**Background**

University and company laboratories want a four-wheeled rough terrain rover on which to try their own software and instruments outdoors. It carries a standard computer, a camera that looks ahead and a satellite receiver. We are a small firm and build each rover to order, 25 a year. We have a general workshop for metal, plastics and wood with welding and 3D printing, and outside suppliers for casting, moulding, sheet work, coating and circuit boards.

**Goals**

- Carry a 3.6 kg payload on top, on six M4 threads in a 100 mm grid, and feed it 12 V at 1.5 A.
- Drive at 0.4 m/s or more and turn on the spot.
- Climb a 20° slope with the payload, and take a wheel over a square stone 50 mm high.
- Keep all four wheels on the ground when one stands 250 mm above the other three.
- Pitch the body no more than two thirds as far as the side that climbs.
- Clear the ground by 120 mm under the body.
- Run 2.5 hours on a charge at a mean draw of 60 W, from 12 V.

**Constraints**

- No more than 700 mm long, 650 mm wide and 550 mm high on level ground, so that it passes doors and fits a car.
- No more than 18 kg without payload, so that two people can lift it.
- Take a knock of 145 N upward on a tyre, 80 N sideways on a tyre in skidding, and 250 N on the top from someone who leans on it.
- Work in dust, wet grass and light showers, but not in standing water.
- Accept a mini-ITX computer board, 170 mm square, that can be reached without tools.
- Have a stop button that cuts the drive at once. Releasing it must not start the rover again.

**Design reasoning**

**Keeping four wheels down**

Loaded, the rover may weigh about 19.5 kg, or 191 N, so a wheel carries 48 N on the level. The hard demand is the 250 mm under one wheel. A rigid frame would lift another wheel and lose its drive. Sprung arms would need at least 250/4 = 62 mm of travel each way, and the body would sag with every payload.

I choose two rigid rockers, one on each side, pivoted on a common cross shaft. Something must then hold the body's pitch. A bevel differential would cut the cross shaft in two under the hull, where it has to carry bending, and would need a sealed gear case there. A bar pivoted on the hull's rear wall, with a push rod to each rocker, does the same job outside. The rockers turn in opposite senses and the hull takes their mean pitch, half of what the climbing side does.

The wheelbase is 462 mm and the bar swings 32° each way. That gives each rocker about 26° up and down. With three wheels on a plane, the fourth can stand about 345 mm above it. Rubber-faced blocks stop the bar there, because the rods then lean 12° across their lower balls.

A straight beam at axle height would clear the ground by only 80 − 12.7 = 67 mm. So each rocker is an arch: legs at 45° lift the beam 82 mm above the axles. The lowest points of the body are then the shaft's hangers, at 162 − 17 = 145 mm. The hull's nose tapers, since a full-width front would meet the front drives as they swing up.

**The shaft that carries everything**

The tyres stand 213 mm outside the hangers. With 145 N on one tyre, 48 N on the other and 80 N sideways at the ground, the shaft bends by 193 × 0.213 + 80 × 0.162 = 54 N m. At 12.7 mm diameter that is 269 MPa. Someone who leans on the lid's side edge, 177 mm out, adds 250 × 422/490 = 215 N to the 96 N on that side, and 311 × 0.213 = 66 N m makes 329 MPa. Annealed 303 bar, at about 240 MPa yield, is too weak, so I take tempered 420 with 600 MPa. The shaft stays plain where it bends most, and the set screws bear on its rear side.

Each rocker runs on two flanged bronze bushes lined with PTFE. Their centres are 20.4 mm apart, so either load puts about 1,700 N on the outer one, 20 MPa over 12 × 7 mm.

The rockers are 25.4 mm square 6061 tube with a 3.2 mm wall, sawn, drilled in jigs and TIG-welded. A bent tube would need a large radius, and the legs are only 80 mm long. The foot plate under each leg is the harder case. Taken as flat bending at the leg's face, 22 N m on 57 × 6.35 mm gives 57 MPa, against roughly 105 MPa beside a weld. But the leg is only 25.4 mm wide, and that width alone would see 129 MPa. The true spread must be worked out, or the plate thickened, before release.

On level ground, a 250 N push on the lid's rear edge, 174 mm behind the shaft, pitches the hull with 43.5 N m. The rods act 191 mm behind it, so each takes 114 N. M5 rods and rod ends do that easily.

**Wheels, motors and mud**

To turn on the spot, steered wheels would need four more actuators and room to swing. I drive all four and steer by skidding, and pay in torque. With a sideways friction of 0.6, a spot turn needs 48 × 0.6 × 231/245 × 0.08 = 2.2 N m at a wheel. The 20° slope takes 65 N, plus about 18 N of rolling drag. If the lower pair carries seven tenths of it, each of its wheels needs 2.3 N m. Over a 50 mm stone, with a friction of 0.8, a wheel needs 2.8 N m, and 5.5 N m if it carries twice its share.

A 12 V, 21 W gearmotor of 139:1 gives 2.5 N m rated and 6 N m for a few seconds. At 55 rpm on 160 mm wheels that is 0.46 m/s.

A wheel set directly on the gearbox's 8 mm shaft would load it with 13.5 N m, 269 MPa even before its cross hole is counted. Instead a stainless hub runs in a double-row 3805 bearing, and the gearbox gives only torque, through a cross pin. The motor lies in a tube between two milled blocks, closed by O-rings, and a lip seal guards the bearing. With wheel and cover off, the hub draws out and the motor's screws lie open. Only the front motors carry encoders, one for each side.

**A box that radio can pass**

Welded aluminium would be stiffer, but a metal lid would shield the satellite receiver. A formed shell needs a tool that 25 a year don't justify. I rout 4.76 mm ABS sheet, with rebates that locate the walls for cementing. Over the floor lies a 2.28 mm aluminium plate, about 3.5 times as stiff as the ABS, which spreads the hangers' load. The receiver's bracket and the trays are laser-cut 5052.

The lid is 6.35 mm ABS. If a strip 100 mm wide, the breadth of a hand, carries the whole push over the 253 mm span, it sees 250 × 253/4 over 672 mm³, about 24 MPa, against some 40 MPa for ABS. A bevelled cleat holds its rear and two hook-and-loop straps its front, so it opens by hand. A filtered fan cools the box. Box and hull drain at their corners, and the hatch between them has a raised edge.

**Power and leads**

At 60 W, 2.5 hours need 150 Wh. A 12 V, 13 Ah nickel-metal-hydride battery holds 156 Wh and lies low across the hull. Four motors limited to 4.9 A draw 19.6 A and everything else up to 4.8 A, just under the 25 A main fuse. The stop button drops the motor relays and the controllers' enable lines, and only a separate reset button restores them.

Each motor's lead runs inside its rocker and comes out beside the pivot, where it moves least. From there a slack bow 125 mm long reaches the hull. All holes on its way pass the finished motor plug.

**Assembly and service**

The hull is cemented first, then takes plate, hangers, shaft, camera, controllers and battery. The rockers are complete with drives and leads before they slide on the shaft, each against a collar. Bar and rods follow, and the rods are set until the hull is level. Then the box and its electronics tray go on with six screws, and the wheels and the lid come last.

**Check against the brief**

- Volume: 25 a year is met without moulds or dies.
- Payload: the six M4 threads on the 100 mm grid and the 12 V, 1.5 A outlet are met. The inserts are blind and take only short screws, and the straps alone hold the lid's front down, so their hold on rough ground is to be tested.
- Speed: 0.46 m/s at 55 rpm against 0.4, met on level ground; on the slope to be tested.
- Spot turn, slope and stone: to be tested on real ground. On these assumptions the turn has enough torque, but slope and stone come within 9% of the rated and the peak torque, so neither is shown. If drag or wheel loads prove higher, a stronger motor is needed. Very grippy ground takes the turn above the rated torque, and the motors' heating there must be worked out.
- Wheel contact: about 345 mm against 250, met. Pitch: half against two thirds, met.
- Clearance: 145 mm under the body on level ground against 120, met. The drives beside the wheels clear only 56 mm and will find stones first.
- Running time: 2.6 hours at 60 W from the battery's nominal capacity. That is only 4% to spare, so it is to be tested, and an aged battery will fall short. It needs more capacity, unless the buyer agrees to count a new battery only.
- Size: 622 × 586 × 484 mm over the straps against 700 × 650 × 550, met.
- Mass: 15.9 kg against 18, met, to be weighed.
- Knocks, skidding and leaning: shaft, rods and lid hold by the figures above; the rockers aren't shown to, because of their foot plates; the wheels' seats and bearings, the cemented box and the hull's floor are to be tested.
- Weather: to be tested. The box drains but isn't sealed. Its vents have only filter mats, and must get hoods if rain comes through.
- Computer: a mini-ITX board fits under the hand-opened lid, met.
- Stop and restart: the circuit provides both, to be tested.

Two more weaknesses remain. There is no parking brake: I estimate that gear friction holds the loaded rover on about 12°, and on steeper ground it creeps. Stopped on the 20° slope it could creep into someone below, so two rubber wheel chocks 40 mm high must go with each rover (they aren't in the model yet), and a sign warns to keep out from below it until they are set, from the side, under the lower wheels. The hull's own sides lie behind the rockers, so the sign is glued on both sides of the box. The chocks' grip on wet grass is to be tested; if they slip, the drives must get a brake.

The other stays open too: while the battery charges in place, replacing it means unplugging leads and lifting off the whole deck. The buyer is to be asked whether it needs a hatch of its own.

design.py (build123d, millimetres) builds the pieces and their assembly, and ends with product, the parts list, where each made piece names the folder of its shop programs. Its other words: bodies: what moves as one, the first standing still; joins: how the copies of a body hold; joints: a tree, each at 0 in the pose drawn; stops: copies that meet at the end of a range; loops: pins that close a linkage; couples: gears, screws, belts and cables; rolls: how it runs on the floor; cables: drawn only; order: each copy with the way it comes from, and how far; show: about six seconds of the product at work; along: threaded on before the wire is fixed; carries: the load of its use; yearly: how many are made in a year; spec: the ratings, loads, sizes and flows of such a product; drives: what moves each axis; tools: tool points with their payload. Part 1 of 3:

FILE: design.py
"""Four-wheeled rough terrain rover: a hull hung between two rockers, levelled by a differential bar.

Hull frame: X forward, Y left, Z up, origin in the middle of the cross shaft.
"""

import math

from build123d import *


# ---- Pose and axes
RIGHT_ROCKER_ANGLE = 20.5
WHEEL_X, WHEEL_DROP, WHEEL_Y = 231, 82, 245
ROCKER_Y, LEG_ANGLE = 143, 45
BAR_Z, BAR_ARM, BAR_SWING = 84, 167, 32  # swing from level to either stop
SIDES = (-1, 1)  # right, left
CORNERS = [(side, end) for side in SIDES for end in (1, -1)]  # right front, right rear, left front, left rear

# ---- Holes for screws
CLEAR = {3: 3.4, 4: 4.5, 5: 5.5, 6.35: 6.8}
PITCH = {3: 0.5, 4: 0.7, 5: 0.8, 6: 1, 6.35: 1.27, 8: 1.25}
CLINCH_M3, CLINCH_M4 = 4.2, 5.4
EDGE, SMALL_EDGE = 0.5, 0.3  # lead-in chamfers
PIN, PIN_SEAT, PIN_CLEAR, PIN_OUT = 3, 2.98, 3.1, 4  # ISO 2338 dowels: where pressed, where they slide in, and how far they stand out

# ---- Hull, deck and box, of textured ABS sheet
SHEET, REBATE = 4.76, 1.2
GROOVE_PLAY, DECK_PLAY = 0.3, 0.5  # where a wall is cemented in, and where the deck lifts off
HULL_REAR, HULL_FRONT, HULL_HALF, FLOOR_Z = -171, 160, 93, 44
DECK_Z, DECK_LIP = 173, 2
NOSE_X, DECK_NOSE_R, FLOOR_NOSE_R = 203, 58, 61
BOX_REAR, BOX_FRONT, BOX_HALF, LID_Z = -172, 91, 175, 318
LID_THICK, LID_RIM, LID_PLAY = 6.35, 3.2, 0.5
CLEAT_LENGTH, CLEAT_WIDTH, CLEAT_REACH, CLEAT_BEVEL, CLEAT_PLAY = 120, 20, 2, 3.6, 0.4
PAYLOAD_GRID, INSERT = 100, (5, 4, 5)  # M4 inserts in the lid: diameter, length, depth of the blind hole
STRAP_Y, STRAP_WIDTH, STRAP_DOWN, STRAP_BACK, STRAP_THICK, STRAP_CORNER, PATCH_THICK = 133, 50, 54, 35, 2.5, 4, 1.5
VENT_Y, VENT_Z, VENT_D, VENT_SCREWS = 95, 230, 40, (76, 64)
FILTER_D, FILTER_THICK = 50, 1.5  # the 2 mm mat as squeezed
WARNING_SIZE, WARNING_Z = (140, 50, 0.5), 245  # on both sides of the box
HATCH_AT, HATCH_SIZE, HATCH_R, COAMING = (-12, -56), (56, 48), 8, 5  # for the leads between hull and box, with a raised edge
DRAIN_D, FLOOR_DRAINS_X, FLOOR_DRAINS_Y, DECK_DRAINS_X, DECK_DRAINS_Y = 4.5, (-152, 152), 80, (-163.5, 82), 166  # in all corners
CORNER_RELIEF = 3.4  # drilled in the corners of a routed seat
LEAD_IN_AT, LEAD_IN_D = (6, 105), 18  # wide enough for the plugs
DRIVE_LEAD, USB_LEAD, LEAD_PITCH, LEAD_BEND = 4.5, 3.5, 7, 3.2  # the bend's radius in diameters
LEAD_BOW = 125  # a drive's lead is left so long between rocker and hull, for the rocker's whole swing
SLEEVE_LENGTH, SLEEVE_WALL = 50, 1
FLOOR_TOP, DECK_UNDER, HULL_INSIDE = FLOOR_Z + SHEET, DECK_Z - SHEET, HULL_HALF - SHEET
HULL_WALL = (FLOOR_TOP - REBATE, DECK_UNDER + REBATE)
BOX_WALL = (DECK_Z - REBATE, LID_Z - LID_RIM)
LID_UNDER = LID_Z - LID_THICK

# ---- Nose
WINDOW_R, WINDOW_THICK, WINDOW_BEND, WINDOW_HALF, WINDOW_PLAY = 56, 3, 5, 90, 0.8
TAPE_THICK, TAPE_WIDTH, TAPE_LENGTH, TAPE_Y = 1, 12, 100, 77
CAMERA_X, CAMERA_Z, CAMERA_R, CAMERA_FACE, CAMERA_BACK = 214, 114, 36, 22, 34
POST_D, CAMERA_PIN, CAMERA_LEAD_Z = 22, 7.5, 92  # a dowel above the screw keeps the horizon level
TRIPOD, TRIPOD_SCREW = 6.35, 31.75  # the camera's 1/4-20 UNC socket

# ---- Inside the hull
PLATE, THIN_PLATE, BEND_R = 2.28, 1.52, 2.5
CHASSIS_FRONT, CHASSIS_HALF, CHASSIS_TOP = 150, 86, 164
CHASSIS_SCREWS = [(138, y) for y in (-70, 70)]
CROSS_BAR, CROSS_BAR_HOLES, CROSS_BAR_TAP = 12.7, 57, 10
SEAT_PLAY = 0.1  # on each side of a piece that drops into a routed seat
CROSS_BAR_LENGTH = 2 * (HULL_INSIDE + REBATE - SEAT_PLAY)
NOSE_BAR_X, TRAY_BARS_X = 125, (-150, 60)
BATTERY_X, BATTERY_SIZE, BATTERY_BAR_Z = -92, (92, 166, 66), 133.5
CROSS_BARS = [*((x, DECK_UNDER - CROSS_BAR / 2) for x in (NOSE_BAR_X, *TRAY_BARS_X)), (BATTERY_X, BATTERY_BAR_Z)]
TRAY_PLAY, TRAY_HIGH, TRAY_SCREW_Y, LINER_SIZE = 2.7, 36, (-30, 30), (70, 12, 3)  # the foam liners only keep the battery from rattling
PAD_SIZE, PAD_HOLE = (84, 150, 5), 10  # solid rubber, which keeps the battery 3 above the tray's nuts
HOLD_DOWN_SIZE, HOLD_DOWN_Y = (30, 12, 5), 45  # foam, squeezed by 28% with about 55 N in all
HANDLE = (25, 1.2)  # the battery's webbing handle
RUBBER, RUBBER_PAD = 3, (40, 12)
CHASSIS_Z = FLOOR_TOP + PLATE
BATTERY_Z = CHASSIS_Z + THIN_PLATE + PAD_SIZE[2]
CONTROLLER_AT, CONTROLLER_SIZE, CONTROLLER_HOLES = (92, 42), (70, 56), (62, 48)
STANDOFF, PCB = 8, 1.6

# ---- Inside the box
BOX_TRAY = (-160, 70, 165)  # rear, front, half width
PC_CORNER, PC_SIZE = (-135, -6), 170
PC_HOLES = [(PC_SIZE - x, y) for x, y in ((6.35, 10.16), (163.83, 33.02), (6.35, 165.1), (163.83, 165.1))]  # mini-ITX, from the slot's edge and the ports' edge
PC_USB_X, PC_USB_Z = (100, 120, 140), (6, 14)
BOARD_AT, BOARD_SIZE, BOARD_HOLES = (0, -126), (136, 72), (126, 62)
BOARD_PLUGS = {"battery": (-48, 29), "charger": (-59, -7), "switch": (-46, -13), "computer": (-50, -29), "payload": (-39, -29), "fan": (-29.5, -30), "stop": (-20.5, -30),
               "reset": (-10.5, -30), "right sense": (37, -31), "left sense": (50, -31), "right motors": (58, 18.5), "left motors": (58, 4.5)}
DISK_AT, DISK_SIZE, DISK_HOLES = (-108, -98), (69.85, 100, 9.5), (61.72, 76.6)  # 2.5 inch, SFF-8201, whose screws go in 2.5 to 3 deep
CARRIER_SIZE, MOUNT_HOLES, MOUNT_D, MOUNT_HIGH = (72, 130), (56, 118), 10, 12
VENT_PLATE, FAN_HOLES, FAN_THICK = (90, 78), 32, 10
GRILLE = [(y, 2 * math.sqrt(18 ** 2 - y ** 2) // 1) for y in (-15, -9, -3, 3, 9, 15)]
GRILLE_SLOT = 3.6
STOP_AT, SWITCH_AT, JACK_AT, RESET_AT, PAYLOAD_LEAD_AT = (0, 240), (-105, 240), (-140, 240), (-105, 280), (-140, 280)
STOP_HOLE, SWITCH_HOLE, JACK_HOLE, RESET_HOLE = 22.3, 20.2, 8.2, 12.2
SWITCH_KEY = (SWITCH_AT[0] + 9.3, SWITCH_AT[1])  # a notch against turning
RECEIVER_Z, RECEIVER_SCREWS, RECEIVER_BRACKET = 290, 30, (50, 56, 26)  # width, reach, drop

# ---- Cross shaft and rocker pivots
SHAFT_D, SHAFT_END, JOURNAL_D, JOURNAL_RAMP, SHAFT_FLAT, FLAT_LENGTH = 12.7, 173, 12, 2.5, 0.5, 8  # journals and flats
HANGER_Y, HANGER_THICK, HANGER_HALF, HANGER_DROP, HANGER_R = 32, 12.7, 33, 17, 26
HANGER_SCREWS, HANGER_TAP, HANGER_PINS, HANGER_PIN_DEPTH, HANGER_SET_SCREW = 22, 12, 10, 6, 16
COLLAR_D, COLLAR_LENGTH = 22, 10
PIVOT_BUSH, PIVOT_FLANGE, END_PLAY = (12, 14, 7), (20, 1), 0.2  # ISO 3547 flanged bush; the collars set the play
TUBE, TUBE_WALL = 25.4, 3.175
PIVOT_WIDTH = TUBE + 2 * PIVOT_FLANGE[1] + END_PLAY
PIVOT_IN, PIVOT_OUT = ROCKER_Y - PIVOT_WIDTH / 2, ROCKER_Y + PIVOT_WIDTH / 2
KNEE_X = WHEEL_X - WHEEL_DROP / math.tan(math.radians(LEG_ANGLE))
BEAM_LEAD_X, LEAD_HOLE, LEG_LEAD = 19, 10, 24  # the motor's plug passes these holes
END_COLLAR_D, END_COLLAR_Y, END_SCREW_Y = 25, (161, 175), 167

# ---- Wheel drives; stations are distances from the rover's middle plane
BLOCK_R, BLOCK_TOP, BLOCK_SCREWS, BLOCK_TAP = 23.5, 29.5, 21, 10
FOOT_HALF, FOOT_THICK, FOOT_SPAN = 28.5, 6.35, (92, 197)  # it ends outside the rim
FOOT_SCREW_Y = (98.5, 116, 180.5, 191.5)
FOOT_DRAINS = [(x, ROCKER_Y) for x in (-6, 6)]  # they vent the leg in welding too
MOTOR_BLOCK = (92, 122)
MOTOR_BORE, HOUSING_BORE, SPIGOT_D, SPIGOT_LENGTH = 38.1, 33, 43, 6
CAP_SEAT, CAP_RING_AT, CAP_SCREW_AT, DIMPLE = 10, 2.4, 6.5, (4.2, 1.5)  # a set screw under the gasket enters a dimple in the cap
PLUG_HOLE, PLUG_HOLE_AT = 12, 15.5  # through it the motor's plug goes straight down into its socket
GASKET_SEAT, GASKET_PLAY, GASKET_HOLE = (30, 27, 2.4), 1, 13  # squeezes the gasket by 20%
END_CAP_PROUD, END_CAP_HOLES = 2, (6, 29, 3, 4)  # count, circle, diameter, depth
HOUSING_LENGTH, HOUSING_TOP, HOUSING_CORNER, HOUSING_RIM, HOUSING_LID = 22, 27, 10, 4, 3
MOTOR_TUBE_D = 44.45
O_RING, RING_GROOVE = 1.5, (1.15, 2)  # cord; depth and width
BEARING_BLOCK, BLOCK_NOSE_D = (175, 216.5), 55  # round where it enters the rim, so that no stone finds a wedge
GEARBOX_FACE, BLOCK_WEB, BEARING_Y, BEARING_RELIEF = 196, 3, 204, 34.5
WHEEL_BEARING, SEAL = (25, 37, 10), (28, 35, 4)  # 3805, whose two rows keep the wheel's moment off the gearbox
CIRCLIP, CIRCLIP_GROOVE, CIRCLIP_LAND = 1.2, (23.9, 1.3), 1.5  # DIN 471 for 25
COVER_FLANGE, COVER_BORE, COVER_CIRCLE, COVER_TAP, COVER_RING_D, BEARING_PLAY = 3, 33, 48, 8, 41, 0.05
MOTOR_D, GEARBOX_LENGTH, CAN_LENGTH, ENCODER_D, ENCODER_LENGTH = 36, 38, 48, 28, 24
MOTOR_PILOT, MOTOR_CIRCLE, MOTOR_SHAFT, DRIVE_PIN_Y, DRIVE_PIN_LENGTH = 22, 28, (8, 20), 200, 18
MOTOR_BOARD_D, MOTOR_PLUG, MOTOR_PLUG_LENGTH, MOTOR_SOCKET_R = 33, (8, 4), 11, 6.6  # the socket lies on a board on the motor's tabs
FOOT_LEAD = GEARBOX_FACE - GEARBOX_LENGTH - CAN_LENGTH - PCB - MOTOR_PLUG[1] / 2 - 1
SUN_TEETH, RING_TEETH, MODULE, STAGE_PITCH = 11, 46, 0.6, 8.5  # three like stages
STAGE_RATIO = 1 + RING_TEETH / SUN_TEETH
HUB_STEP_Y, HEX_Y, HEX_FLATS, STUD_END = 220.5, (222, 229), 17, 246  # 17 mm hobby wheel hexagon
HUB_Y, HUB_TAIL, HUB_NECK, HUB_BORE_DEPTH, HUB_SLOT = 198.5, 19, 20, 19, (3.15, 3.5)  # the drive pin lies in the slot
RATED_TORQUE, PEAK_TORQUE = 2.5, 6  # N m at a wheel
LEG_START = BLOCK_TOP + FOOT_THICK
LEG_LENGTH = WHEEL_DROP / math.sin(math.radians(LEG_ANGLE)) - LEG_START

# ---- Wheels
TYRE_R, TYRE_HALF, SHOULDER, LUG_HIGH, TREAD_REPEATS = 80, 48, (45, 76), 4.5, 9
LUGS = [  # across, and round the tread
    [(1.5, 0), (6.5, 0), (20, 22), (15, 26), (1.5, 6)],
    [(19, 0), (25, -2), (34, 11), (49, 13), (49, 25), (40, 24), (29, 18)],
    [(24, 30), (30, 28), (36, 36), (31, 42), (24, 37)],
    [(9, 39), (14, 37), (21, 47), (16, 51), (9, 45)],
    [(37, 43), (49, 41), (49, 54), (40, 53)]]
CENTRE_LUG = [(0, 22), (2.5, 26), (2.5, 45), (0, 48), (-2.5, 45), (-2.5, 26)]
RIM_BORE, RIM_SEAT, RIM_FLANGE, RIM_HALF, RIM_WEB, SPOKES = 48, 51, 59, 44, 4, 6
RIM_RIBS, RIM_RIB_R, RIM_RIB = 72, 55, (5, 1.6, 0.5)  # on the outer flange: length, width, height

# ---- Differential
BAR_X, BAR_THICK, BAR_TIP_R, BAR_ABOVE, BAR_BELOW = -178, 4.76, 8, 22, 44
SPINE_HALF, SPINE_SCREWS, SOCKET_HOLE = 110, (30, 100), 12.5  # the stiffening tube behind the bar
POST_FLANGE, POST_CIRCLE, POST_SPIGOT = (38, 5), 27, (12, 6)
STOP_BAR, STOP_ALONG, STOP_SCREWS = 15.875, 75, 13
BRACKET_ALONG, BRACKET_SIZE, BRACKET_SCREWS = 62, (30, 15.9, 12.7), 10
BALL_WIDTH, BALL_R, EYE_R, EYE_WIDTH, SHANK_D, SHANK_LENGTH, SHANK_THREAD = 8, 5.55, 9, 6, 9, 27, 14  # M5 rod end
SPACER_LENGTH, BALL_SPACER_BORE, BALL_HOLE = 4.3, 5.1, 5.2
ROD_D, ROD_ENGAGED, ROD_THREAD = 5, 10, 16  # thread lengths
SPINE_X = BAR_X - BAR_THICK - TUBE / 2
BALL_OFF = SPACER_LENGTH + BALL_WIDTH / 2


# ---- Frames of the links
def frame(origin=(0, 0, 0), z=(0, 0, 1), x=None):
    return Location(Plane(origin, x or ((1, 0, 0) if abs(Vector(z).X) < 0.9 else (0, 1, 0)), z))


def point(place, *at):
    return (place * Pos(*at)).position


def heading(place, *way):
    return point(place, *way) - place.position


def grid(size, centre=(0, 0)):
    return [(centre[0] + i * size[0] / 2, centre[1] + j * size[1] / 2) for i in (-1, 1) for j in (-1, 1)]


def ring(d, count=4, start=45):
    return [tuple(d / 2 * f(math.radians(start + k * 360 / count)) for f in (math.cos, math.sin)) for k in range(count)]


def root(f, low, high):
    for _ in range(50):
        middle = (low + high) / 2
        low, high = (middle, high) if f(middle) * f(low) > 0 else (low, middle)
    return low


def leg_way(end):
    """From a wheel's axis up its leg, in the rocker's frame."""
    return Vector(-end * math.cos(math.radians(LEG_ANGLE)), 0, math.sin(math.radians(LEG_ANGLE)))


def on_leg(side, end):
    """On the wheel's axis under the leg: Z up the leg, X out of its upper face."""
    up = leg_way(end)
    return frame((end * WHEEL_X, side * ROCKER_Y, -WHEEL_DROP), up, (end * up.Z, 0, abs(up.X)))


def on_drive(side, end):
    """On the wheel's axis in the middle plane: Z outward, Y up the leg."""
    return frame((end * WHEEL_X, 0, -WHEEL_DROP), (0, side, 0), leg_way(end).cross(Vector(0, side, 0)))


def lower_ball(side, angle=0):
    return point(Rot(0, angle, 0) * on_leg(side, -1), (TUBE + BRACKET_SIZE[2]) / 2, -side * (TUBE / 2 + BALL_OFF), BRACKET_ALONG)


def upper_ball(side, angle=0):
    return point(Pos(BAR_X, 0, BAR_Z) * Rot(angle, 0, 0), -BAR_THICK - BALL_OFF, side * BAR_ARM, 0)


ROD_CENTRES = (upper_ball(1) - lower_ball(1)).length
ROD_LENGTH = round(ROD_CENTRES - 2 * (SHANK_LENGTH - ROD_ENGAGED))


def rocker_angle(side, bar):
    return root(lambda a: (upper_ball(side, bar) - lower_ball(side, a)).length - ROD_CENTRES, -40, 40)


BAR_ANGLE = root(lambda b: (upper_ball(-1, b) - lower_ball(-1, RIGHT_ROCKER_ANGLE)).length - ROD_CENTRES, -45, 0)
ROCKER_ANGLE = {side: rocker_angle(side, BAR_ANGLE) for side in SIDES}


def standing():
    front_right, _, front_left, rear_left = (point(Rot(0, ROCKER_ANGLE[s], 0), e * WHEEL_X, s * WHEEL_Y, -WHEEL_DROP) for s, e in CORNERS)
    up = (front_left - rear_left).cross(front_left - front_right).normalized()
    axle_height = SHOULDER[1] * math.sqrt(1 - up.Y ** 2) + SHOULDER[0] * abs(up.Y)
    return frame(up * (front_left.dot(up) - axle_height), up, front_left - rear_left).inverse()


HULL = standing()
ROCKER = {side: HULL * Rot(0, ROCKER_ANGLE[side], 0) for side in SIDES}
BAR = HULL * Pos(BAR_X, 0, BAR_Z) * Rot(BAR_ANGLE, 0, 0)


def tangent(corner, centre, radius, turn):
    """Where a line from the corner touches the circle; turn 1 passes it on the left."""
    dx, dy = corner[0] - centre[0], corner[1] - centre[1]
    angle = math.atan2(dy, dx) - turn * math.acos(radius / math.hypot(dx, dy))
    return centre[0] + radius * math.cos(angle), centre[1] + radius * math.sin(angle)


def nosed_outline(rear, front, half, nose_r):
    """A plate that runs out into a round-tipped triangular nose."""
    x, y = tangent((front, half), (NOSE_X, 0), nose_r, 1)
    with BuildSketch() as outline:
        with BuildLine():
            Polyline((x, y), (front, half), (rear, half), (rear, -half), (front, -half), (x, -y))
            ThreePointArc((x, -y), (NOSE_X + nose_r, 0), (x, y))
        make_face()
    return outline.sketch


def block_outline(radius=BLOCK_R, top=BLOCK_TOP, half=FOOT_HALF, corner=1):
    """Round below, with straight flanks up to a flat top."""
    x, y = tangent((half, top), (0, 0), radius, 1)
    with BuildSketch() as outline:
        with BuildLine():
            Polyline((x, y), (half, top), (-half, top), (-x, y))
            ThreePointArc((-x, y), (0, -radius), (x, y))
        make_face()
        fillet(outline.vertices().group_by(Axis.Y)[-1], corner)
    return outline.sketch


def rounded_rectangle(x, y, radius):
    """Between two values on each axis."""
    with BuildSketch() as outline, Locations((sum(x) / 2, sum(y) / 2)):
        RectangleRounded(abs(x[1] - x[0]), abs(y[1] - y[0]), radius)
    return outline.sketch


def section(points):
    """A turned profile of (radius, z)."""
    with BuildSketch(Plane.XZ) as profile:
        Polygon(*points, align=None)
    return profile.sketch


def box(x, y, z, mode=Mode.ADD):
    """Adds or cuts a box between two values on each axis."""
    with Locations((min(x), min(y), min(z))):
        Box(abs(x[1] - x[0]), abs(y[1] - y[0]), abs(z[1] - z[0]), align=Align.MIN, mode=mode)


def barrel(d, z0, z1, at=((0, 0),), mode=Mode.ADD):
    """Adds or cuts upright cylinders between two heights."""
    with Locations(*((x, y, (z0 + z1) / 2) for x, y in at)):
        Cylinder(d / 2, abs(z1 - z0), mode=mode)


def bore(d, z0, z1, at=((0, 0),)):
    barrel(d, z0, z1, at, Mode.SUBTRACT)


def drilled(d, depth, mouths, way):
    """Cuts holes from their mouths along a direction."""
    with Locations(*(frame(mouth, way) for mouth in mouths)):
        Cylinder(d / 2, depth, align=(Align.CENTER, Align.CENTER, Align.MIN), mode=Mode.SUBTRACT)


def tapped(d, depth, mouths, way):
    """Cuts blind threads, with the core hole running on."""
    drilled(d, depth, mouths, way)
    drilled(d - PITCH[d], depth + 3 * PITCH[d], mouths, way)


def lead_in(d, z, way, size=EDGE):
    """Chamfers the mouth of a central bore that runs from z along way (1 or -1)."""
    revolve(section([(0, z), (d / 2 + size, z), (d / 2, z + way * size), (0, z + way * size)]), Axis.Z, mode=Mode.SUBTRACT)


def both(half):
    return -half, half


def corners_of(x, y):
    return [(u, v) for u in x for v in y]


def seat(x, y, z, place=Location()):
    """Cuts a shallow seat for a square-edged piece, with its corners relieved."""
    with BuildSketch(Plane.XY.offset(min(z))) as outline, Locations(place):
        with Locations((sum(x) / 2, sum(y) / 2)):
            Rectangle(x[1] - x[0], y[1] - y[0])
        with Locations(*corners_of(x, y)):
            Circle(CORNER_RELIEF / 2)
    extrude(outline.sketch, REBATE, mode=Mode.SUBTRACT)


# ---- Hull and box panels: each lies as it is routed, its inner face up
HANGER_HOLES, HANGER_DOWELS = grid((2 * HANGER_SCREWS, 2 * HANGER_Y)), grid((2 * HANGER_PINS, 2 * HANGER_Y))
FLOOR_DRAINS, DECK_DRAINS = corners_of(FLOOR_DRAINS_X, both(FLOOR_DRAINS_Y)), corners_of(DECK_DRAINS_X, both(DECK_DRAINS_Y))
BAR_SEATS = [((x - CROSS_BAR / 2 - SEAT_PLAY, x + CROSS_BAR / 2 + SEAT_PLAY), (z - CROSS_BAR / 2, HULL_WALL[1] + SHEET)) for x, z in CROSS_BARS]  # open at the top
STOP_SEAT = both(RUBBER_PAD[0] / 2 + 2 * SEAT_PLAY), both(STOP_BAR / 2 + SEAT_PLAY)
FLOOR_SCREWS = [*CHASSIS_SCREWS, *((BATTERY_X, y) for y in TRAY_SCREW_Y)]
DECK_SCREWS = [(x, y) for x in (NOSE_BAR_X, *TRAY_BARS_X) for y in both(CROSS_BAR_HOLES)]
VENT_HOLES, FAN_STUDS = grid(VENT_SCREWS), grid((FAN_HOLES, FAN_HOLES))
POST_HOLE, POST_HOLES = POST_SPIGOT[0] + 0.2, [(y, BAR_Z + z) for y, z in ring(POST_CIRCLE)]
BAR_TOP_SLOPE = math.degrees(math.asin((BAR_ABOVE - BAR_TIP_R) / BAR_ARM))
STOP_PLACES = [Pos(0, BAR_Z) * Rot(0, 0, side * (BAR_SWING - BAR_TOP_SLOPE)) * Pos(side * STOP_ALONG, BAR_ABOVE + RUBBER + STOP_BAR / 2) for side in SIDES]
STOP_HOLES = [tuple(point(place, x, 0, 0))[:2] for place in STOP_PLACES for x in both(STOP_SCREWS)]
HULL_END_HALF, BOX_END_HALF = HULL_INSIDE + REBATE, BOX_HALF - SHEET + REBATE
RECEIVER_HOLES = [(y, RECEIVER_Z - RECEIVER_BRACKET[2] + 8) for y in both(RECEIVER_SCREWS / 2)]
CUT = (SHEET - REBATE, SHEET)


def make_hull_floor():
    with BuildPart() as floor:
        extrude(nosed_outline(HULL_REAR, HULL_FRONT, HULL_HALF, FLOOR_NOSE_R), SHEET)
        for side in SIDES:
            box((HULL_REAR, HULL_FRONT), (side * HULL_INSIDE, side * HULL_HALF), CUT, Mode.SUBTRACT)
        box((HULL_REAR, HULL_REAR + SHEET), both(HULL_HALF), CUT, Mode.SUBTRACT)
        box((HULL_FRONT - SHEET, HULL_FRONT + GROOVE_PLAY), both(HULL_HALF), CUT, Mode.SUBTRACT)
        bore(CLEAR[5], 0, SHEET, HANGER_HOLES)
        bore(PIN_CLEAR, 0, SHEET, HANGER_DOWELS)
        bore(CLEAR[4], 0, SHEET, FLOOR_SCREWS)
        bore(DRAIN_D, 0, SHEET, FLOOR_DRAINS)
    return floor.part


def make_hull_side_left():
    with BuildPart() as wall:
        box((HULL_REAR, HULL_FRONT), HULL_WALL, (0, SHEET))
        for x in (HULL_REAR, HULL_FRONT - SHEET):
            box((x, x + SHEET), HULL_WALL, CUT, Mode.SUBTRACT)
        for x, z in BAR_SEATS:
            seat(x, z, CUT)
        bore(CLEAR[4], 0, SHEET, CROSS_BARS)
        bore(LEAD_IN_D, 0, SHEET, [LEAD_IN_AT])
    return wall.part


def make_hull_side_right():
    with BuildPart() as wall:
        add(mirror(make_hull_side_left(), Plane.YZ, mode=Mode.PRIVATE))
    return wall.part


def make_hull_rear():
    with BuildPart() as wall:
        box(both(HULL_END_HALF), HULL_WALL, (0, SHEET))
        bore(POST_HOLE, 0, SHEET, [(0, BAR_Z)])
        bore(CLEAR[4], 0, SHEET, POST_HOLES)
        bore(CLEAR[5], 0, SHEET, STOP_HOLES)
        for place in STOP_PLACES:
            seat(*STOP_SEAT, (0, REBATE), place)
    return wall.part


def make_hull_front():
    with BuildPart() as wall:
        box(both(HULL_END_HALF), HULL_WALL, (0, SHEET))
        bore(CLEAR[TRIPOD], 0, SHEET, [(0, CAMERA_Z)])
        bore(PIN_CLEAR, 0, SHEET, [(0, CAMERA_Z + CAMERA_PIN)])
        bore(LEAD_IN_D, 0, SHEET, [(0, CAMERA_LEAD_Z)])
    return wall.part


DECK_REAR, DECK_FRONT, DECK_HALF = BOX_REAR - DECK_LIP, BOX_FRONT + GROOVE_PLAY, BOX_HALF + DECK_LIP
GROOVE_RUN, ROUTED_R = 3, 1.7  # grooves run on past the corners of the walls
DECK_GROOVES = [  # underneath, for the hull's walls
    *(((HULL_REAR, HULL_FRONT + GROOVE_RUN), (s * (HULL_INSIDE - DECK_PLAY), s * (HULL_HALF + DECK_PLAY))) for s in SIDES),
    *(((x - DECK_PLAY, x + SHEET + DECK_PLAY), both(HULL_HALF + GROOVE_RUN)) for x in (HULL_REAR, HULL_FRONT - SHEET))]


def hatch_outline(wider=0):
    return rounded_rectangle(*(both(size / 2 + wider) for size in HATCH_SIZE), HATCH_R + wider)


def make_deck():
    with BuildPart() as deck:
        extrude(nosed_outline(DECK_REAR, DECK_FRONT, DECK_HALF, DECK_NOSE_R), SHEET)
        for side in SIDES:
            box((DECK_REAR, DECK_FRONT), (side * (BOX_HALF - SHEET), side * DECK_HALF), CUT, Mode.SUBTRACT)
        box((DECK_REAR, BOX_REAR + SHEET), both(DECK_HALF), CUT, Mode.SUBTRACT)
        box((BOX_FRONT - SHEET, DECK_FRONT), both(DECK_HALF), CUT, Mode.SUBTRACT)
        for x, y in DECK_GROOVES:
            extrude(rounded_rectangle(x, y, ROUTED_R), REBATE, mode=Mode.SUBTRACT)
        bore(CLEAR[4], 0, SHEET, DECK_SCREWS)
        bore(DRAIN_D, 0, SHEET, DECK_DRAINS)
        extrude(Pos(*HATCH_AT) * hatch_outline(), SHEET, mode=Mode.SUBTRACT)
    return deck.part


def make_hatch_coaming():  # keeps water that gets into the box out of the hull
    with BuildPart() as coaming:
        extrude(hatch_outline(COAMING), SHEET)
        extrude(hatch_outline(), SHEET, mode=Mode.SUBTRACT)
    return coaming.part


def make_box_side():
    half = (BOX_FRONT - BOX_REAR) / 2
    with BuildPart() as wall:
        box(both(half), BOX_WALL, (0, SHEET))
        for end in SIDES:
            box((end * half, end * (half - SHEET)), BOX_WALL, CUT, Mode.SUBTRACT)
    return wall.part


def vent_opening(y):
    bore(VENT_D, 0, SHEET, [(y, VENT_Z)])
    bore(FILTER_D + 0.5, SHEET - FILTER_THICK, SHEET, [(y, VENT_Z)])
    bore(CLEAR[3], 0, SHEET, grid(VENT_SCREWS, (y, VENT_Z)))


def make_box_front():
    with BuildPart() as wall:
        box(both(BOX_END_HALF), BOX_WALL, (0, SHEET))
        vent_opening(-VENT_Y)
    return wall.part


# The groove's walls slope at 45 degrees like the cleat's nose, so that the lid swings up freely at its front
GROOVE_DEPTH, GROOVE_FLOOR = CLEAT_REACH + 0.5, 4.4
GROOVE_TOP = LID_UNDER - CLEAT_BEVEL + CLEAT_PLAY - (GROOVE_DEPTH - CLEAT_REACH)
CLEAT_GROOVE = both(CLEAT_LENGTH / 2 + 2), (GROOVE_TOP - GROOVE_FLOOR, GROOVE_TOP)
SWITCH_RECESS, PANEL_THIN = 28, 2.5  # thinned for the switch's clips


def make_box_rear():
    with BuildPart() as wall:
        box(both(BOX_END_HALF), BOX_WALL, (0, SHEET))
        vent_opening(VENT_Y)
        bore(STOP_HOLE, 0, SHEET, [STOP_AT])
        bore(RESET_HOLE, 0, SHEET, [RESET_AT])
        bore(JACK_HOLE, 0, SHEET, [JACK_AT])
        bore(LEAD_IN_D, 0, SHEET, [PAYLOAD_LEAD_AT])
        bore(CLEAR[3], 0, SHEET, RECEIVER_HOLES)
        bore(SWITCH_HOLE, 0, SHEET, [SWITCH_AT])
        bore(CLEAR[3], 0, SHEET, [SWITCH_KEY])
        bore(SWITCH_RECESS, PANEL_THIN, SHEET, [SWITCH_AT])
        extrude(Pos(0, 0, SHEET - GROOVE_DEPTH) * rounded_rectangle(*CLEAT_GROOVE, ROUTED_R), GROOVE_DEPTH, taper=-45, mode=Mode.SUBTRACT)
    return wall.part


LID_PLUG = ((BOX_REAR + SHEET + LID_PLAY, BOX_FRONT - SHEET - LID_PLAY), both(BOX_HALF - SHEET - LID_PLAY))
LID_MIDDLE = (BOX_REAR + BOX_FRONT) / 2
PAYLOAD_HOLES = corners_of([LID_MIDDLE + x for x in both(PAYLOAD_GRID / 2)], (-PAYLOAD_GRID, 0, PAYLOAD_GRID))


def make_lid():
    with BuildPart() as lid:
        box((DECK_REAR, BOX_FRONT), both(DECK_HALF), (0, LID_RIM))
        box(*LID_PLUG, (LID_RIM, LID_THICK))
        bore(INSERT[0], 0, INSERT[2], PAYLOAD_HOLES)
    return lid.part


def make_lid_cleat():
    with BuildPart() as cleat:
        with BuildSketch():
            RectangleRounded(CLEAT_WIDTH, CLEAT_LENGTH, 2)
        extrude(amount=SHEET)
        nose = -CLEAT_WIDTH / 2
        extrude(section([(nose, 0), (nose + CLEAT_BEVEL, 0), (nose, CLEAT_BEVEL)]), CLEAT_LENGTH, both=True, mode=Mode.SUBTRACT)
    return cleat.part


WINDOW_BACK, WINDOW_HIGH = HULL_FRONT + TAPE_THICK, DECK_UNDER - FLOOR_TOP - WINDOW_PLAY


def make_nose_window():
    inner, outer, root_x = WINDOW_R - WINDOW_THICK, WINDOW_R, WINDOW_BACK + WINDOW_THICK
    with BuildPart() as window:
        with BuildSketch() as band:
            with BuildLine():
                Polyline((NOSE_X, outer), (root_x, outer), (root_x, WINDOW_HALF), (WINDOW_BACK, WINDOW_HALF), (WINDOW_BACK, inner), (NOSE_X, inner))
                ThreePointArc((NOSE_X, inner), (NOSE_X + inner, 0), (NOSE_X, -inner))
                Polyline((NOSE_X, -inner), (WINDOW_BACK, -inner), (WINDOW_BACK, -WINDOW_HALF), (root_x, -WINDOW_HALF), (root_x, -outer), (NOSE_X, -outer))
                ThreePointArc((NOSE_X, -outer), (NOSE_X + outer, 0), (NOSE_X, outer))
            make_face()
            for x, y, radius in ((root_x, outer, WINDOW_BEND), (WINDOW_BACK, inner, WINDOW_BEND + WINDOW_THICK)):
                fillet([v for v in band.vertices() if math.hypot(v.X - x, abs(v.Y) - y) < 0.01], radius)
        extrude(amount=WINDOW_HIGH)
    return window.part


POST_LENGTH, POST_PIN_HOLE = CAMERA_X - CAMERA_BACK - HULL_FRONT, PIN - 0.05


def bush_profile(bore_d, d, length, edge=EDGE):
    return [(bore_d / 2, 0), (d / 2 - edge, 0), (d / 2, edge), (d / 2, length - edge), (d / 2 - edge, length), (bore_d / 2, length)]


def make_camera_post():
    with BuildPart() as post:
        revolve(section(bush_profile(CLEAR[TRIPOD], POST_D, POST_LENGTH)), Axis.Z)
        bore(POST_PIN_HOLE, 0, POST_LENGTH, [(0, CAMERA_PIN)])
    return post.part


# ---- Sheet metal inside
def angle_section(heel, reach, rise, thick):
    """A bent angle in XZ, with its heel at x = heel on z = 0."""
    way, up = math.copysign(1, reach - heel), math.copysign(1, rise)
    with BuildSketch(Plane.XZ) as profile:
        Polygon((heel, 0), (reach, 0), (reach, up * thick), (heel + way * thick, up * thick), (heel + way * thick, rise), (heel, rise), align=None)
        for x, y, radius in ((heel, 0, BEND_R + thick), (heel + way * thick, up * thick, BEND_R)):
            fillet([v for v in profile.vertices() if math.hypot(v.X - x, v.Y - y) < 0.01], radius)
    return profile.sketch


CHASSIS_HEEL, SPIGOT_CLEAR = HULL_REAR + SHEET, POST_SPIGOT[0] + 2
CONTROLLER_POSTS = [at for side in SIDES for at in grid(CONTROLLER_HOLES, (CONTROLLER_AT[0], side * CONTROLLER_AT[1]))]


def make_chassis_plate():
    with BuildPart() as plate:
        extrude(angle_section(CHASSIS_HEEL, CHASSIS_FRONT, CHASSIS_TOP - FLOOR_TOP, PLATE), CHASSIS_HALF, both=True)
        bore(CLEAR[5], 0, PLATE, HANGER_HOLES)
        bore(CLEAR[4], 0, PLATE, FLOOR_SCREWS[2:])
        bore(DRAIN_D, 0, PLATE, FLOOR_DRAINS[:2])
        bore(CLINCH_M4, 0, PLATE, CHASSIS_SCREWS)
        bore(CLINCH_M3, 0, PLATE, CONTROLLER_POSTS)
        for d, spots in ((CLEAR[4], POST_HOLES), (CLEAR[5], STOP_HOLES), (SPIGOT_CLEAR, [(0, BAR_Z)])):
            drilled(d, PLATE, [(CHASSIS_HEEL, y, z - FLOOR_TOP) for y, z in spots], (1, 0, 0))
    return plate.part


TRAY_HALF = [size / 2 + TRAY_PLAY + THIN_PLATE for size in BATTERY_SIZE[:2]]
TRAY_FLAT = [half - BEND_R - THIN_PLATE for half in TRAY_HALF]


def make_battery_tray():
    with BuildPart() as tray:
        for turn in range(4):
            flange = angle_section(TRAY_HALF[turn % 2], 0, TRAY_HIGH, THIN_PLATE)
            extrude(flange.rotate(Axis.Z, 90 * turn), TRAY_FLAT[1 - turn % 2], both=True)
        bore(CLINCH_M4, 0, THIN_PLATE, [(0, y) for y in TRAY_SCREW_Y])
    return tray.part


def pad(length, width, thick, corner):
    with BuildPart() as sheet:
        with BuildSketch():
            RectangleRounded(length, width, corner)
        extrude(amount=thick)
    return sheet.part


def make_battery_pad():
    with BuildPart() as sheet:
        add(pad(*PAD_SIZE, 3))
        bore(PAD_HOLE, 0, PAD_SIZE[2], [(0, y) for y in TRAY_SCREW_Y])
    return sheet.part


def make_battery_cushion():
    return pad(*HOLD_DOWN_SIZE, 3)


def make_tray_liner():
    return pad(*LINER_SIZE, 3)


def make_rubber_pad():
    return pad(*RUBBER_PAD, RUBBER, 1)


def make_cross_bar():
    half = CROSS_BAR_LENGTH / 2
    with BuildPart() as bar:
        Box(CROSS_BAR, CROSS_BAR_LENGTH, CROSS_BAR)
        for side in SIDES:
            tapped(4, CROSS_BAR_TAP, [(0, side * half, 0)], (0, -side, 0))
        bore(4, *both(CROSS_BAR / 2), [(0, y) for y in both(CROSS_BAR_HOLES)])
    return bar.part


PC_POSTS = [(PC_CORNER[0] + x, PC_CORNER[1] + y) for x, y in PC_HOLES]
BOARD_POSTS, MOUNT_STUDS = grid(BOARD_HOLES, BOARD_AT), grid(MOUNT_HOLES, DISK_AT)
TRAY_HATCH = COAMING + 1  # so much wider than the deck's: leads rub on the coaming's plastic edge only


def make_electronics_tray():
    rear, front, half = BOX_TRAY
    with BuildPart() as tray:
        with BuildSketch():
            with Locations(((rear + front) / 2, 0)):
                RectangleRounded(front - rear, 2 * half, 6)
            add(Pos(*HATCH_AT) * hatch_outline(TRAY_HATCH), mode=Mode.SUBTRACT)
        extrude(amount=THIN_PLATE)
        bore(CLEAR[4], 0, THIN_PLATE, DECK_SCREWS[2:])
        bore(CLINCH_M3, 0, THIN_PLATE, PC_POSTS + BOARD_POSTS)
        bore(3, 0, THIN_PLATE, MOUNT_STUDS)
    return tray.part


def make_disk_carrier():
    with BuildPart() as carrier:
        with BuildSketch():
            RectangleRounded(*CARRIER_SIZE, 4)
        extrude(amount=THIN_PLATE)
        bore(CLEAR[3], 0, THIN_PLATE, grid(DISK_HOLES) + grid(MOUNT_HOLES))
    return carrier.part


def make_vent_plate():
    with BuildPart() as plate:
        with BuildSketch():
            RectangleRounded(*VENT_PLATE, 4)
            for y, length in GRILLE:
                with Locations((0, y)):
                    SlotOverall(length, GRILLE_SLOT, mode=Mode.SUBTRACT)
        extrude(amount=PLATE)
        bore(CLINCH_M3, 0, PLATE, VENT_HOLES)
        bore(3, 0, PLATE, FAN_STUDS)
    return plate.part


RECEIVER_X = 31


def make_receiver_bracket():
    width, reach, drop = RECEIVER_BRACKET
    with BuildPart() as bracket:
        extrude(angle_section(0, reach, -drop, PLATE), width / 2, both=True)
        bore(CLEAR[4], -PLATE, 0, [(RECEIVER_X, 0)])
        drilled(CLINCH_M3, PLATE, [(0, y, z - RECEIVER_Z) for y, z in RECEIVER_HOLES], (1, 0, 0))
    return bracket.part


def make_power_board():
    with BuildPart() as board:
        with BuildSketch():
            Rectangle(*BOARD_SIZE)
        extrude(amount=PCB)
        bore(3.2, 0, PCB, grid(BOARD_HOLES))
    return board.part


# ---- Cross shaft and pivots
JOURNAL = JOURNAL_D - 0.03  # f7
SHOULDER_Y = PIVOT_IN - 0.3
SHAFT_HALF_PROFILE = [(SHAFT_D / 2, SHOULDER_Y - JOURNAL_RAMP), (JOURNAL / 2, SHOULDER_Y), (JOURNAL / 2, SHAFT_END - EDGE), (JOURNAL / 2 - EDGE, SHAFT_END), (0, SHAFT_END)]
SHAFT_FLATS = [(side * END_SCREW_Y, JOURNAL / 2 - SHAFT_FLAT) for side in SIDES]
SLIDE_FIT, PIN_CORE, SET_SCREW_BACK = SHAFT_D + 0.03, PIN - 0.2, SHAFT_D / 2 + HANGER_SET_SCREW


def make_cross_shaft():
    """It is plain where it is bent, and all set screws bear on its rear side, where the rover's weight doesn't stretch it."""
    with BuildPart() as shaft:
        revolve(section([*((r, -z) for r, z in SHAFT_HALF_PROFILE[::-1]), *SHAFT_HALF_PROFILE]), Axis.Z)
        for z, x in SHAFT_FLATS:  # for the end collars' set screws
            box((x, SHAFT_D), both(SHAFT_D), (z - FLAT_LENGTH / 2, z + FLAT_LENGTH / 2), Mode.SUBTRACT)
    return shaft.part


def make_hanger():
    with BuildPart() as hanger:
        with BuildSketch() as outline:
            Polygon((-HANGER_HALF, -HANGER_DROP), (HANGER_HALF, -HANGER_DROP), (HANGER_HALF, FLOOR_Z), (-HANGER_HALF, FLOOR_Z), align=None)
            fillet(outline.vertices().group_by(Axis.Y)[0], HANGER_R)
        extrude(amount=HANGER_THICK)
        bore(SLIDE_FIT, 0, HANGER_THICK)
        lead_in(SLIDE_FIT, 0, 1)
        lead_in(SLIDE_FIT, HANGER_THICK, -1)
        tapped(5, HANGER_TAP, [(x, FLOOR_Z, HANGER_THICK / 2) for x in both(HANGER_SCREWS)], (0, -1, 0))
        drilled(PIN_SEAT, HANGER_PIN_DEPTH + 1, [(x, FLOOR_Z, HANGER_THICK / 2) for x in both(HANGER_PINS)], (0, -1, 0))
        drilled(PIN_CORE, HANGER_PIN_DEPTH + 2, [(x, FLOOR_Z, HANGER_THICK / 2) for x in both(HANGER_PINS)], (0, -1, 0))
        drilled(5, HANGER_HALF, [(0, 0, HANGER_THICK / 2)], (-1, 0, 0))  # for the set screw, from behind
        drilled(CLEAR[5], HANGER_HALF, [(-SET_SCREW_BACK, 0, HANGER_THICK / 2)], (-1, 0, 0))
    return hanger.part


COLLAR_SCREW, COLLAR_PROFILE = COLLAR_LENGTH / 2, bush_profile(SLIDE_FIT, COLLAR_D, COLLAR_LENGTH)


def make_shaft_collar():
    with BuildPart() as collar:
        revolve(section(COLLAR_PROFILE), Axis.Z)
        lead_in(SLIDE_FIT, COLLAR_LENGTH, -1)
        drilled(4, COLLAR_D, [(0, 0, COLLAR_SCREW)], (1, 0, 0))
    return collar.part


END_COLLAR_LENGTH, END_COLLAR_NECK, THRUST_R = END_COLLAR_Y[1] - PIVOT_OUT, END_COLLAR_Y[0] - PIVOT_OUT, PIVOT_FLANGE[0] / 2
END_COLLAR_PROFILE = [(JOURNAL_D / 2, 0), (THRUST_R, 0), (THRUST_R, END_COLLAR_NECK),
                      *((r, z + END_COLLAR_NECK) for r, z in bush_profile(JOURNAL_D, END_COLLAR_D, END_COLLAR_LENGTH - END_COLLAR_NECK)[1:])]


def make_end_collar():
    with BuildPart() as collar:
        revolve(section(END_COLLAR_PROFILE), Axis.Z)
        lead_in(JOURNAL_D, 0, 1, SMALL_EDGE)
        drilled(5, END_COLLAR_D, [(0, 0, END_SCREW_Y - PIVOT_OUT)], (1, 0, 0))
    return collar.part


# ---- Rockers: mitred square tube, welded to two foot plates
MITRE = TUBE / 2 * math.tan(math.radians(LEG_ANGLE / 2))
TUBE_INSIDE, PIVOT_SEAT = TUBE - 2 * TUBE_WALL, PIVOT_BUSH[1]  # H7


def pivot_seat():
    """The bore for two flanged bushes, along Y through a square tube."""
    drilled(PIVOT_SEAT, TUBE, [(0, -TUBE / 2, 0)], (0, 1, 0))
    for side in SIDES:
        with Locations(frame((0, side * TUBE / 2, 0), (0, -side, 0))):
            Cone(PIVOT_SEAT / 2 + SMALL_EDGE, PIVOT_SEAT / 2, SMALL_EDGE, align=(Align.CENTER, Align.CENTER, Align.MIN), mode=Mode.SUBTRACT)


def make_rocker_beam():
    with BuildPart() as beam:
        with BuildSketch(Plane.XZ):
            Polygon((-KNEE_X + MITRE, -TUBE / 2), (KNEE_X - MITRE, -TUBE / 2), (KNEE_X + MITRE, TUBE / 2), (-KNEE_X - MITRE, TUBE / 2), align=None)
        extrude(amount=TUBE / 2, both=True)
        Box(3 * KNEE_X, TUBE_INSIDE, TUBE_INSIDE, mode=Mode.SUBTRACT)
        pivot_seat()
        bore(LEAD_HOLE, 0, TUBE, [(x, 0) for x in both(BEAM_LEAD_X)])
    return beam.part


BRACKET_HOLES, BRACKET_OFFSET = [BRACKET_ALONG - LEG_START + z for z in both(BRACKET_SCREWS)], (TUBE - BRACKET_SIZE[1]) / 2


def leg(inner, with_bracket):
    """Z runs up from the foot; inner is the Y side that faces the hull."""
    with BuildPart() as tube:
        with BuildSketch(Plane.XZ):
            Polygon((-TUBE / 2, 0), (TUBE / 2, 0), (TUBE / 2, LEG_LENGTH + MITRE), (-TUBE / 2, LEG_LENGTH - MITRE), align=None)
        extrude(amount=TUBE / 2, both=True)
        Box(TUBE_INSIDE, TUBE_INSIDE, 3 * LEG_LENGTH, mode=Mode.SUBTRACT)
        drilled(LEAD_HOLE, TUBE, [(0, 0, LEG_LEAD)], (0, inner, 0))
        if with_bracket:
            drilled(3, TUBE, [(0, -inner * BRACKET_OFFSET, z) for z in BRACKET_HOLES], (1, 0, 0))
    return tube.part


def make_front_leg_right():
    return leg(1, False)


def make_rear_leg_right():
    return leg(-1, True)


def make_front_leg_left():
    with BuildPart() as tube:
        add(mirror(make_front_leg_right(), Plane.XZ, mode=Mode.PRIVATE))
    return tube.part


def make_rear_leg_left():
    with BuildPart() as tube:
        add(mirror(make_rear_leg_right(), Plane.XZ, mode=Mode.PRIVATE))
    return tube.part


FOOT_SCREWS = [(x, y) for y in FOOT_SCREW_Y for x in both(BLOCK_SCREWS)]


def make_foot_plate():
    with BuildPart() as foot:
        with BuildSketch(), Locations((0, sum(FOOT_SPAN) / 2)):
            RectangleRounded(2 * FOOT_HALF, FOOT_SPAN[1] - FOOT_SPAN[0], 2)
        extrude(amount=FOOT_THICK)
        bore(CLEAR[4], 0, FOOT_THICK, FOOT_SCREWS + FOOT_DRAINS)
        bore(LEAD_HOLE, 0, FOOT_THICK, [(0, FOOT_LEAD)])
    return foot.part


def make_rod_bracket():
    length, width, high = BRACKET_SIZE
    with BuildPart() as bracket:
        with BuildSketch():
            RectangleRounded(length, width, 2)
        extrude(amount=high)
        bore(CLEAR[3], 0, high, [(x, 0) for x in both(BRACKET_SCREWS)])
        drilled(5, width, [(0, -width / 2, high / 2)], (0, 1, 0))
    return bracket.part


# ---- Wheel drives: Z is the wheel's axis, outward; Y points up the leg
MOTOR_BLOCK_LENGTH, BEARING_BLOCK_LENGTH = MOTOR_BLOCK[1] - MOTOR_BLOCK[0], BEARING_BLOCK[1] - BEARING_BLOCK[0]
MOTOR_BLOCK_TAPS = [(x, BLOCK_TOP, y - MOTOR_BLOCK[0]) for x, y in FOOT_SCREWS[:4]]
BEARING_BLOCK_TAPS = [(x, BLOCK_TOP, y - BEARING_BLOCK[0]) for x, y in FOOT_SCREWS[4:]]
LEAD_AT, GASKET_AT, GASKET_R = FOOT_LEAD - MOTOR_BLOCK[0], MOTOR_BLOCK_LENGTH / 2, 5


def make_motor_block():
    with BuildPart() as block:
        extrude(block_outline(), MOTOR_BLOCK_LENGTH, dir=(0, 0, 1))
        bore(MOTOR_BORE, 0, MOTOR_BLOCK_LENGTH)
        for z, way, depth in ((0, 1, CAP_SEAT), (MOTOR_BLOCK_LENGTH, -1, SPIGOT_LENGTH)):
            bore(SPIGOT_D, z, z + way * depth)
            lead_in(SPIGOT_D, z, way)
        tapped(4, BLOCK_TAP, MOTOR_BLOCK_TAPS, (0, -1, 0))
        with BuildSketch(Plane((0, BLOCK_TOP, GASKET_AT), (1, 0, 0), (0, -1, 0))):
            RectangleRounded(*GASKET_SEAT[:2], GASKET_R)
        extrude(amount=GASKET_SEAT[2], mode=Mode.SUBTRACT)
        drilled(PLUG_HOLE, BLOCK_TOP, [(0, 0, PLUG_HOLE_AT)], (0, 1, 0))
        drilled(4, BLOCK_TOP, [(0, 0, CAP_SCREW_AT)], (0, 1, 0))
    return block.part


def make_drive_gasket():
    with BuildPart() as gasket:
        with BuildSketch():
            RectangleRounded(*(size - 2 * GASKET_PLAY for size in GASKET_SEAT[:2]), GASKET_R - GASKET_PLAY)
        extrude(amount=RUBBER)
        bore(GASKET_HOLE, 0, RUBBER, [(0, LEAD_AT - GASKET_AT)])
    return gasket.part


HEAD_LENGTH, WEB_FOOT, SEAT_FLOOR = (y - BEARING_BLOCK[0] for y in (FOOT_SPAN[1], GEARBOX_FACE, BEARING_Y))
WEB_TOP, PILOT_BORE, BEARING_SEAT = WEB_FOOT + BLOCK_WEB, MOTOR_PILOT + 0.03, WHEEL_BEARING[1] + 0.012  # H7: the standing ring slides in by hand
COVER_SCREWS, RING_FLOOR = ring(COVER_CIRCLE), BEARING_BLOCK_LENGTH - RING_GROOVE[0]

def make_bearing_block():
    """With cover and hub drawn out, the gearbox's screws lie open at the bottom of the bearing's seat."""
    with BuildPart() as block:
        extrude(block_outline(), HEAD_LENGTH, dir=(0, 0, 1))
        barrel(BLOCK_NOSE_D, HEAD_LENGTH, BEARING_BLOCK_LENGTH)
        bore(SPIGOT_D, 0, SPIGOT_LENGTH)
        lead_in(SPIGOT_D, 0, 1)
        bore(MOTOR_BORE, 0, WEB_FOOT)
        bore(PILOT_BORE, 0, WEB_TOP)
        bore(CLEAR[3], 0, WEB_TOP, ring(MOTOR_CIRCLE))
        bore(BEARING_RELIEF, WEB_TOP, SEAT_FLOOR)
        bore(BEARING_SEAT, SEAT_FLOOR, BEARING_BLOCK_LENGTH)
        bore(COVER_RING_D, RING_FLOOR, BEARING_BLOCK_LENGTH)
        lead_in(BEARING_SEAT, RING_FLOOR, -1, SMALL_EDGE)
        tapped(3, COVER_TAP, [(x, y, BEARING_BLOCK_LENGTH) for x, y in COVER_SCREWS], (0, 0, -1))
        tapped(4, BLOCK_TAP, BEARING_BLOCK_TAPS, (0, -1, 0))
    return block.part


COVER_SPIGOT, COVER_PILOT_R = BEARING_BLOCK[1] - BEARING_Y - WHEEL_BEARING[2] - BEARING_PLAY, (WHEEL_BEARING[1] - 0.04) / 2
SEAL_FLOOR = COVER_FLANGE - SEAL[2]
COVER_OUTSIDE = [(COVER_PILOT_R - SMALL_EDGE, -COVER_SPIGOT), (COVER_PILOT_R, SMALL_EDGE - COVER_SPIGOT), (COVER_PILOT_R, 0), (BLOCK_NOSE_D / 2, 0),
                 (BLOCK_NOSE_D / 2, COVER_FLANGE - EDGE), (BLOCK_NOSE_D / 2 - EDGE, COVER_FLANGE)]
COVER_INSIDE = [(SEAL[1] / 2 + EDGE, COVER_FLANGE), (SEAL[1] / 2, COVER_FLANGE - EDGE), (SEAL[1] / 2, SEAL_FLOOR), (COVER_BORE / 2, SEAL_FLOOR), (COVER_BORE / 2, -COVER_SPIGOT)]


def make_bearing_cover():
    """Keeps the bearing's outer ring in, and so the wheel on, and carries the seal."""
    with BuildPart() as cover:
        revolve(section([*COVER_OUTSIDE, *COVER_INSIDE]), Axis.Z)
        bore(CLEAR[3], 0, COVER_FLANGE, COVER_SCREWS)
    return cover.part


MOTOR_TUBE_Y, MOTOR_TUBE_END = MOTOR_BLOCK[1] - SPIGOT_LENGTH, BEARING_BLOCK[0] + SPIGOT_LENGTH
MOTOR_TUBE_LENGTH, SPIGOT_R, RING_AT = MOTOR_TUBE_END - MOTOR_TUBE_Y, SPIGOT_D / 2 - 0.07, 3  # the O-rings centre the tube
TUBE_END = [(SPIGOT_R - EDGE, 0), (SPIGOT_R, EDGE), (SPIGOT_R, SPIGOT_LENGTH + 0.2), (MOTOR_TUBE_D / 2, SPIGOT_LENGTH + 0.2)]


def ring_groove(d, z):
    depth, width = RING_GROOVE
    revolve(section([(d / 2 - depth, z - width / 2), (d, z - width / 2), (d, z + width / 2), (d / 2 - depth, z + width / 2)]), Axis.Z, mode=Mode.SUBTRACT)


def make_motor_tube():
    end = [(MOTOR_BORE / 2, 0), *TUBE_END]
    with BuildPart() as tube:
        revolve(section([*end, *((r, MOTOR_TUBE_LENGTH - z) for r, z in end[::-1])]), Axis.Z)
        for z in (RING_AT, MOTOR_TUBE_LENGTH - RING_AT):
            ring_groove(SPIGOT_D, z)
    return tube.part


CAP_PLUG, DIMPLE_R = CAP_SEAT - 0.2, SPIGOT_R - DIMPLE[1]
END_CAP_LENGTH, HOUSING_END = END_CAP_PROUD + CAP_PLUG, HOUSING_LENGTH + CAP_PLUG


def cap_grip(face):
    """The O-ring's groove and the set screw's dimple, from where the block's face lies."""
    ring_groove(SPIGOT_D, face + CAP_RING_AT)
    drilled(DIMPLE[0], SPIGOT_R, [(0, DIMPLE_R, face + CAP_SCREW_AT)], (0, 1, 0))


def make_end_cap():
    """Closes a rear drive; the screw in its middle stops the hole by which it is drawn out."""
    count, circle, d, depth = END_CAP_HOLES
    with BuildPart() as cap:
        revolve(section(bush_profile(6, 2 * SPIGOT_R, END_CAP_LENGTH)), Axis.Z)
        cap_grip(END_CAP_PROUD)
        bore(d, 0, depth, ring(circle, count, 0))
    return cap.part


def housing_outline(inset=0):
    return block_outline(BLOCK_R - inset, HOUSING_TOP - inset, BLOCK_R - inset, HOUSING_CORNER - inset)


def make_encoder_housing():
    """Closes a front drive, and gives room for its encoder."""
    with BuildPart() as housing:
        extrude(housing_outline(), HOUSING_LENGTH, dir=(0, 0, 1))
        revolve(section([(0, HOUSING_LENGTH), (SPIGOT_R, HOUSING_LENGTH), (SPIGOT_R, HOUSING_END - EDGE), (SPIGOT_R - EDGE, HOUSING_END), (0, HOUSING_END)]), Axis.Z)
        cap_grip(HOUSING_LENGTH)
        bore(HOUSING_BORE, 0, HOUSING_END)
        extrude(housing_outline(HOUSING_RIM), HOUSING_LID, dir=(0, 0, 1), mode=Mode.SUBTRACT)
    return housing.part


def make_encoder_lid():
    with BuildPart() as lid:
        extrude(housing_outline(HOUSING_RIM + 0.15), HOUSING_LID, dir=(0, 0, 1))
    return lid.part


HUB_LENGTH, HUB_SHOULDER = STUD_END - HUB_Y, BEARING_Y + WHEEL_BEARING[2] - HUB_Y
HUB_SEAT = WHEEL_BEARING[0] + 0.01  # k5: the turning ring is pressed on
HUB_GROOVE = BEARING_Y - HUB_Y - CIRCLIP_GROOVE[1] / 2
HUB_LAND = HUB_GROOVE - CIRCLIP_GROOVE[1] / 2 - CIRCLIP_LAND
HUB_JOURNAL = [(HUB_TAIL / 2 - SMALL_EDGE, 0), (HUB_TAIL / 2, SMALL_EDGE), (HUB_TAIL / 2, HUB_LAND), (HUB_SEAT / 2 - SMALL_EDGE, HUB_LAND), (HUB_SEAT / 2, HUB_LAND + SMALL_EDGE),
               (HUB_SEAT / 2, HUB_SHOULDER), (SEAL[0] / 2 - 0.3, HUB_SHOULDER), (SEAL[0] / 2, HUB_SHOULDER + 0.8)]
HUB_NOSE = [(r, y - HUB_Y) for r, y in ((SEAL[0] / 2, HUB_STEP_Y - 1.5), (SEAL[0] / 2 - EDGE, HUB_STEP_Y), (HUB_NECK / 2, HUB_STEP_Y), (HUB_NECK / 2, HEX_Y[1] - EDGE),
                                        (HUB_NECK / 2 - EDGE, HEX_Y[1]), (4, HEX_Y[1]), (4, STUD_END - 0.8), (3.2, STUD_END))]
HUB_BORE, HUB_CORE = MOTOR_SHAFT[0] + 0.03, MOTOR_SHAFT[0] - 0.2


def make_wheel_hub():
    """It slides on the gearbox's shaft, which gives it torque through the cross pin and takes no end load."""
    with BuildPart() as hub:
        revolve(section([(0, 0), *HUB_JOURNAL, *HUB_NOSE, (0, HUB_LENGTH)]), Axis.Z)
        with BuildSketch(Plane.XY.offset(HEX_Y[0] - HUB_Y)):  # 17 mm wheel hexagon
            Circle(HUB_NECK)
            RegularPolygon(HEX_FLATS / 2, 6, major_radius=False, mode=Mode.SUBTRACT)
        extrude(amount=HUB_LENGTH, mode=Mode.SUBTRACT)
        with BuildSketch(Plane.XY.offset(HUB_GROOVE)):  # for the circlip
            Circle(HUB_SEAT)
            Circle(CIRCLIP_GROOVE[0] / 2, mode=Mode.SUBTRACT)
        extrude(amount=CIRCLIP_GROOVE[1] / 2, both=True, mode=Mode.SUBTRACT)
        bore(HUB_BORE, 0, HUB_BORE_DEPTH)
        bore(HUB_CORE, 0, HUB_BORE_DEPTH + 1)
        lead_in(HUB_BORE, 0, 1)
        box(both(HUB_SEAT), both(HUB_SLOT[0] / 2), (0, HUB_SLOT[1]), Mode.SUBTRACT)
    return hub.part
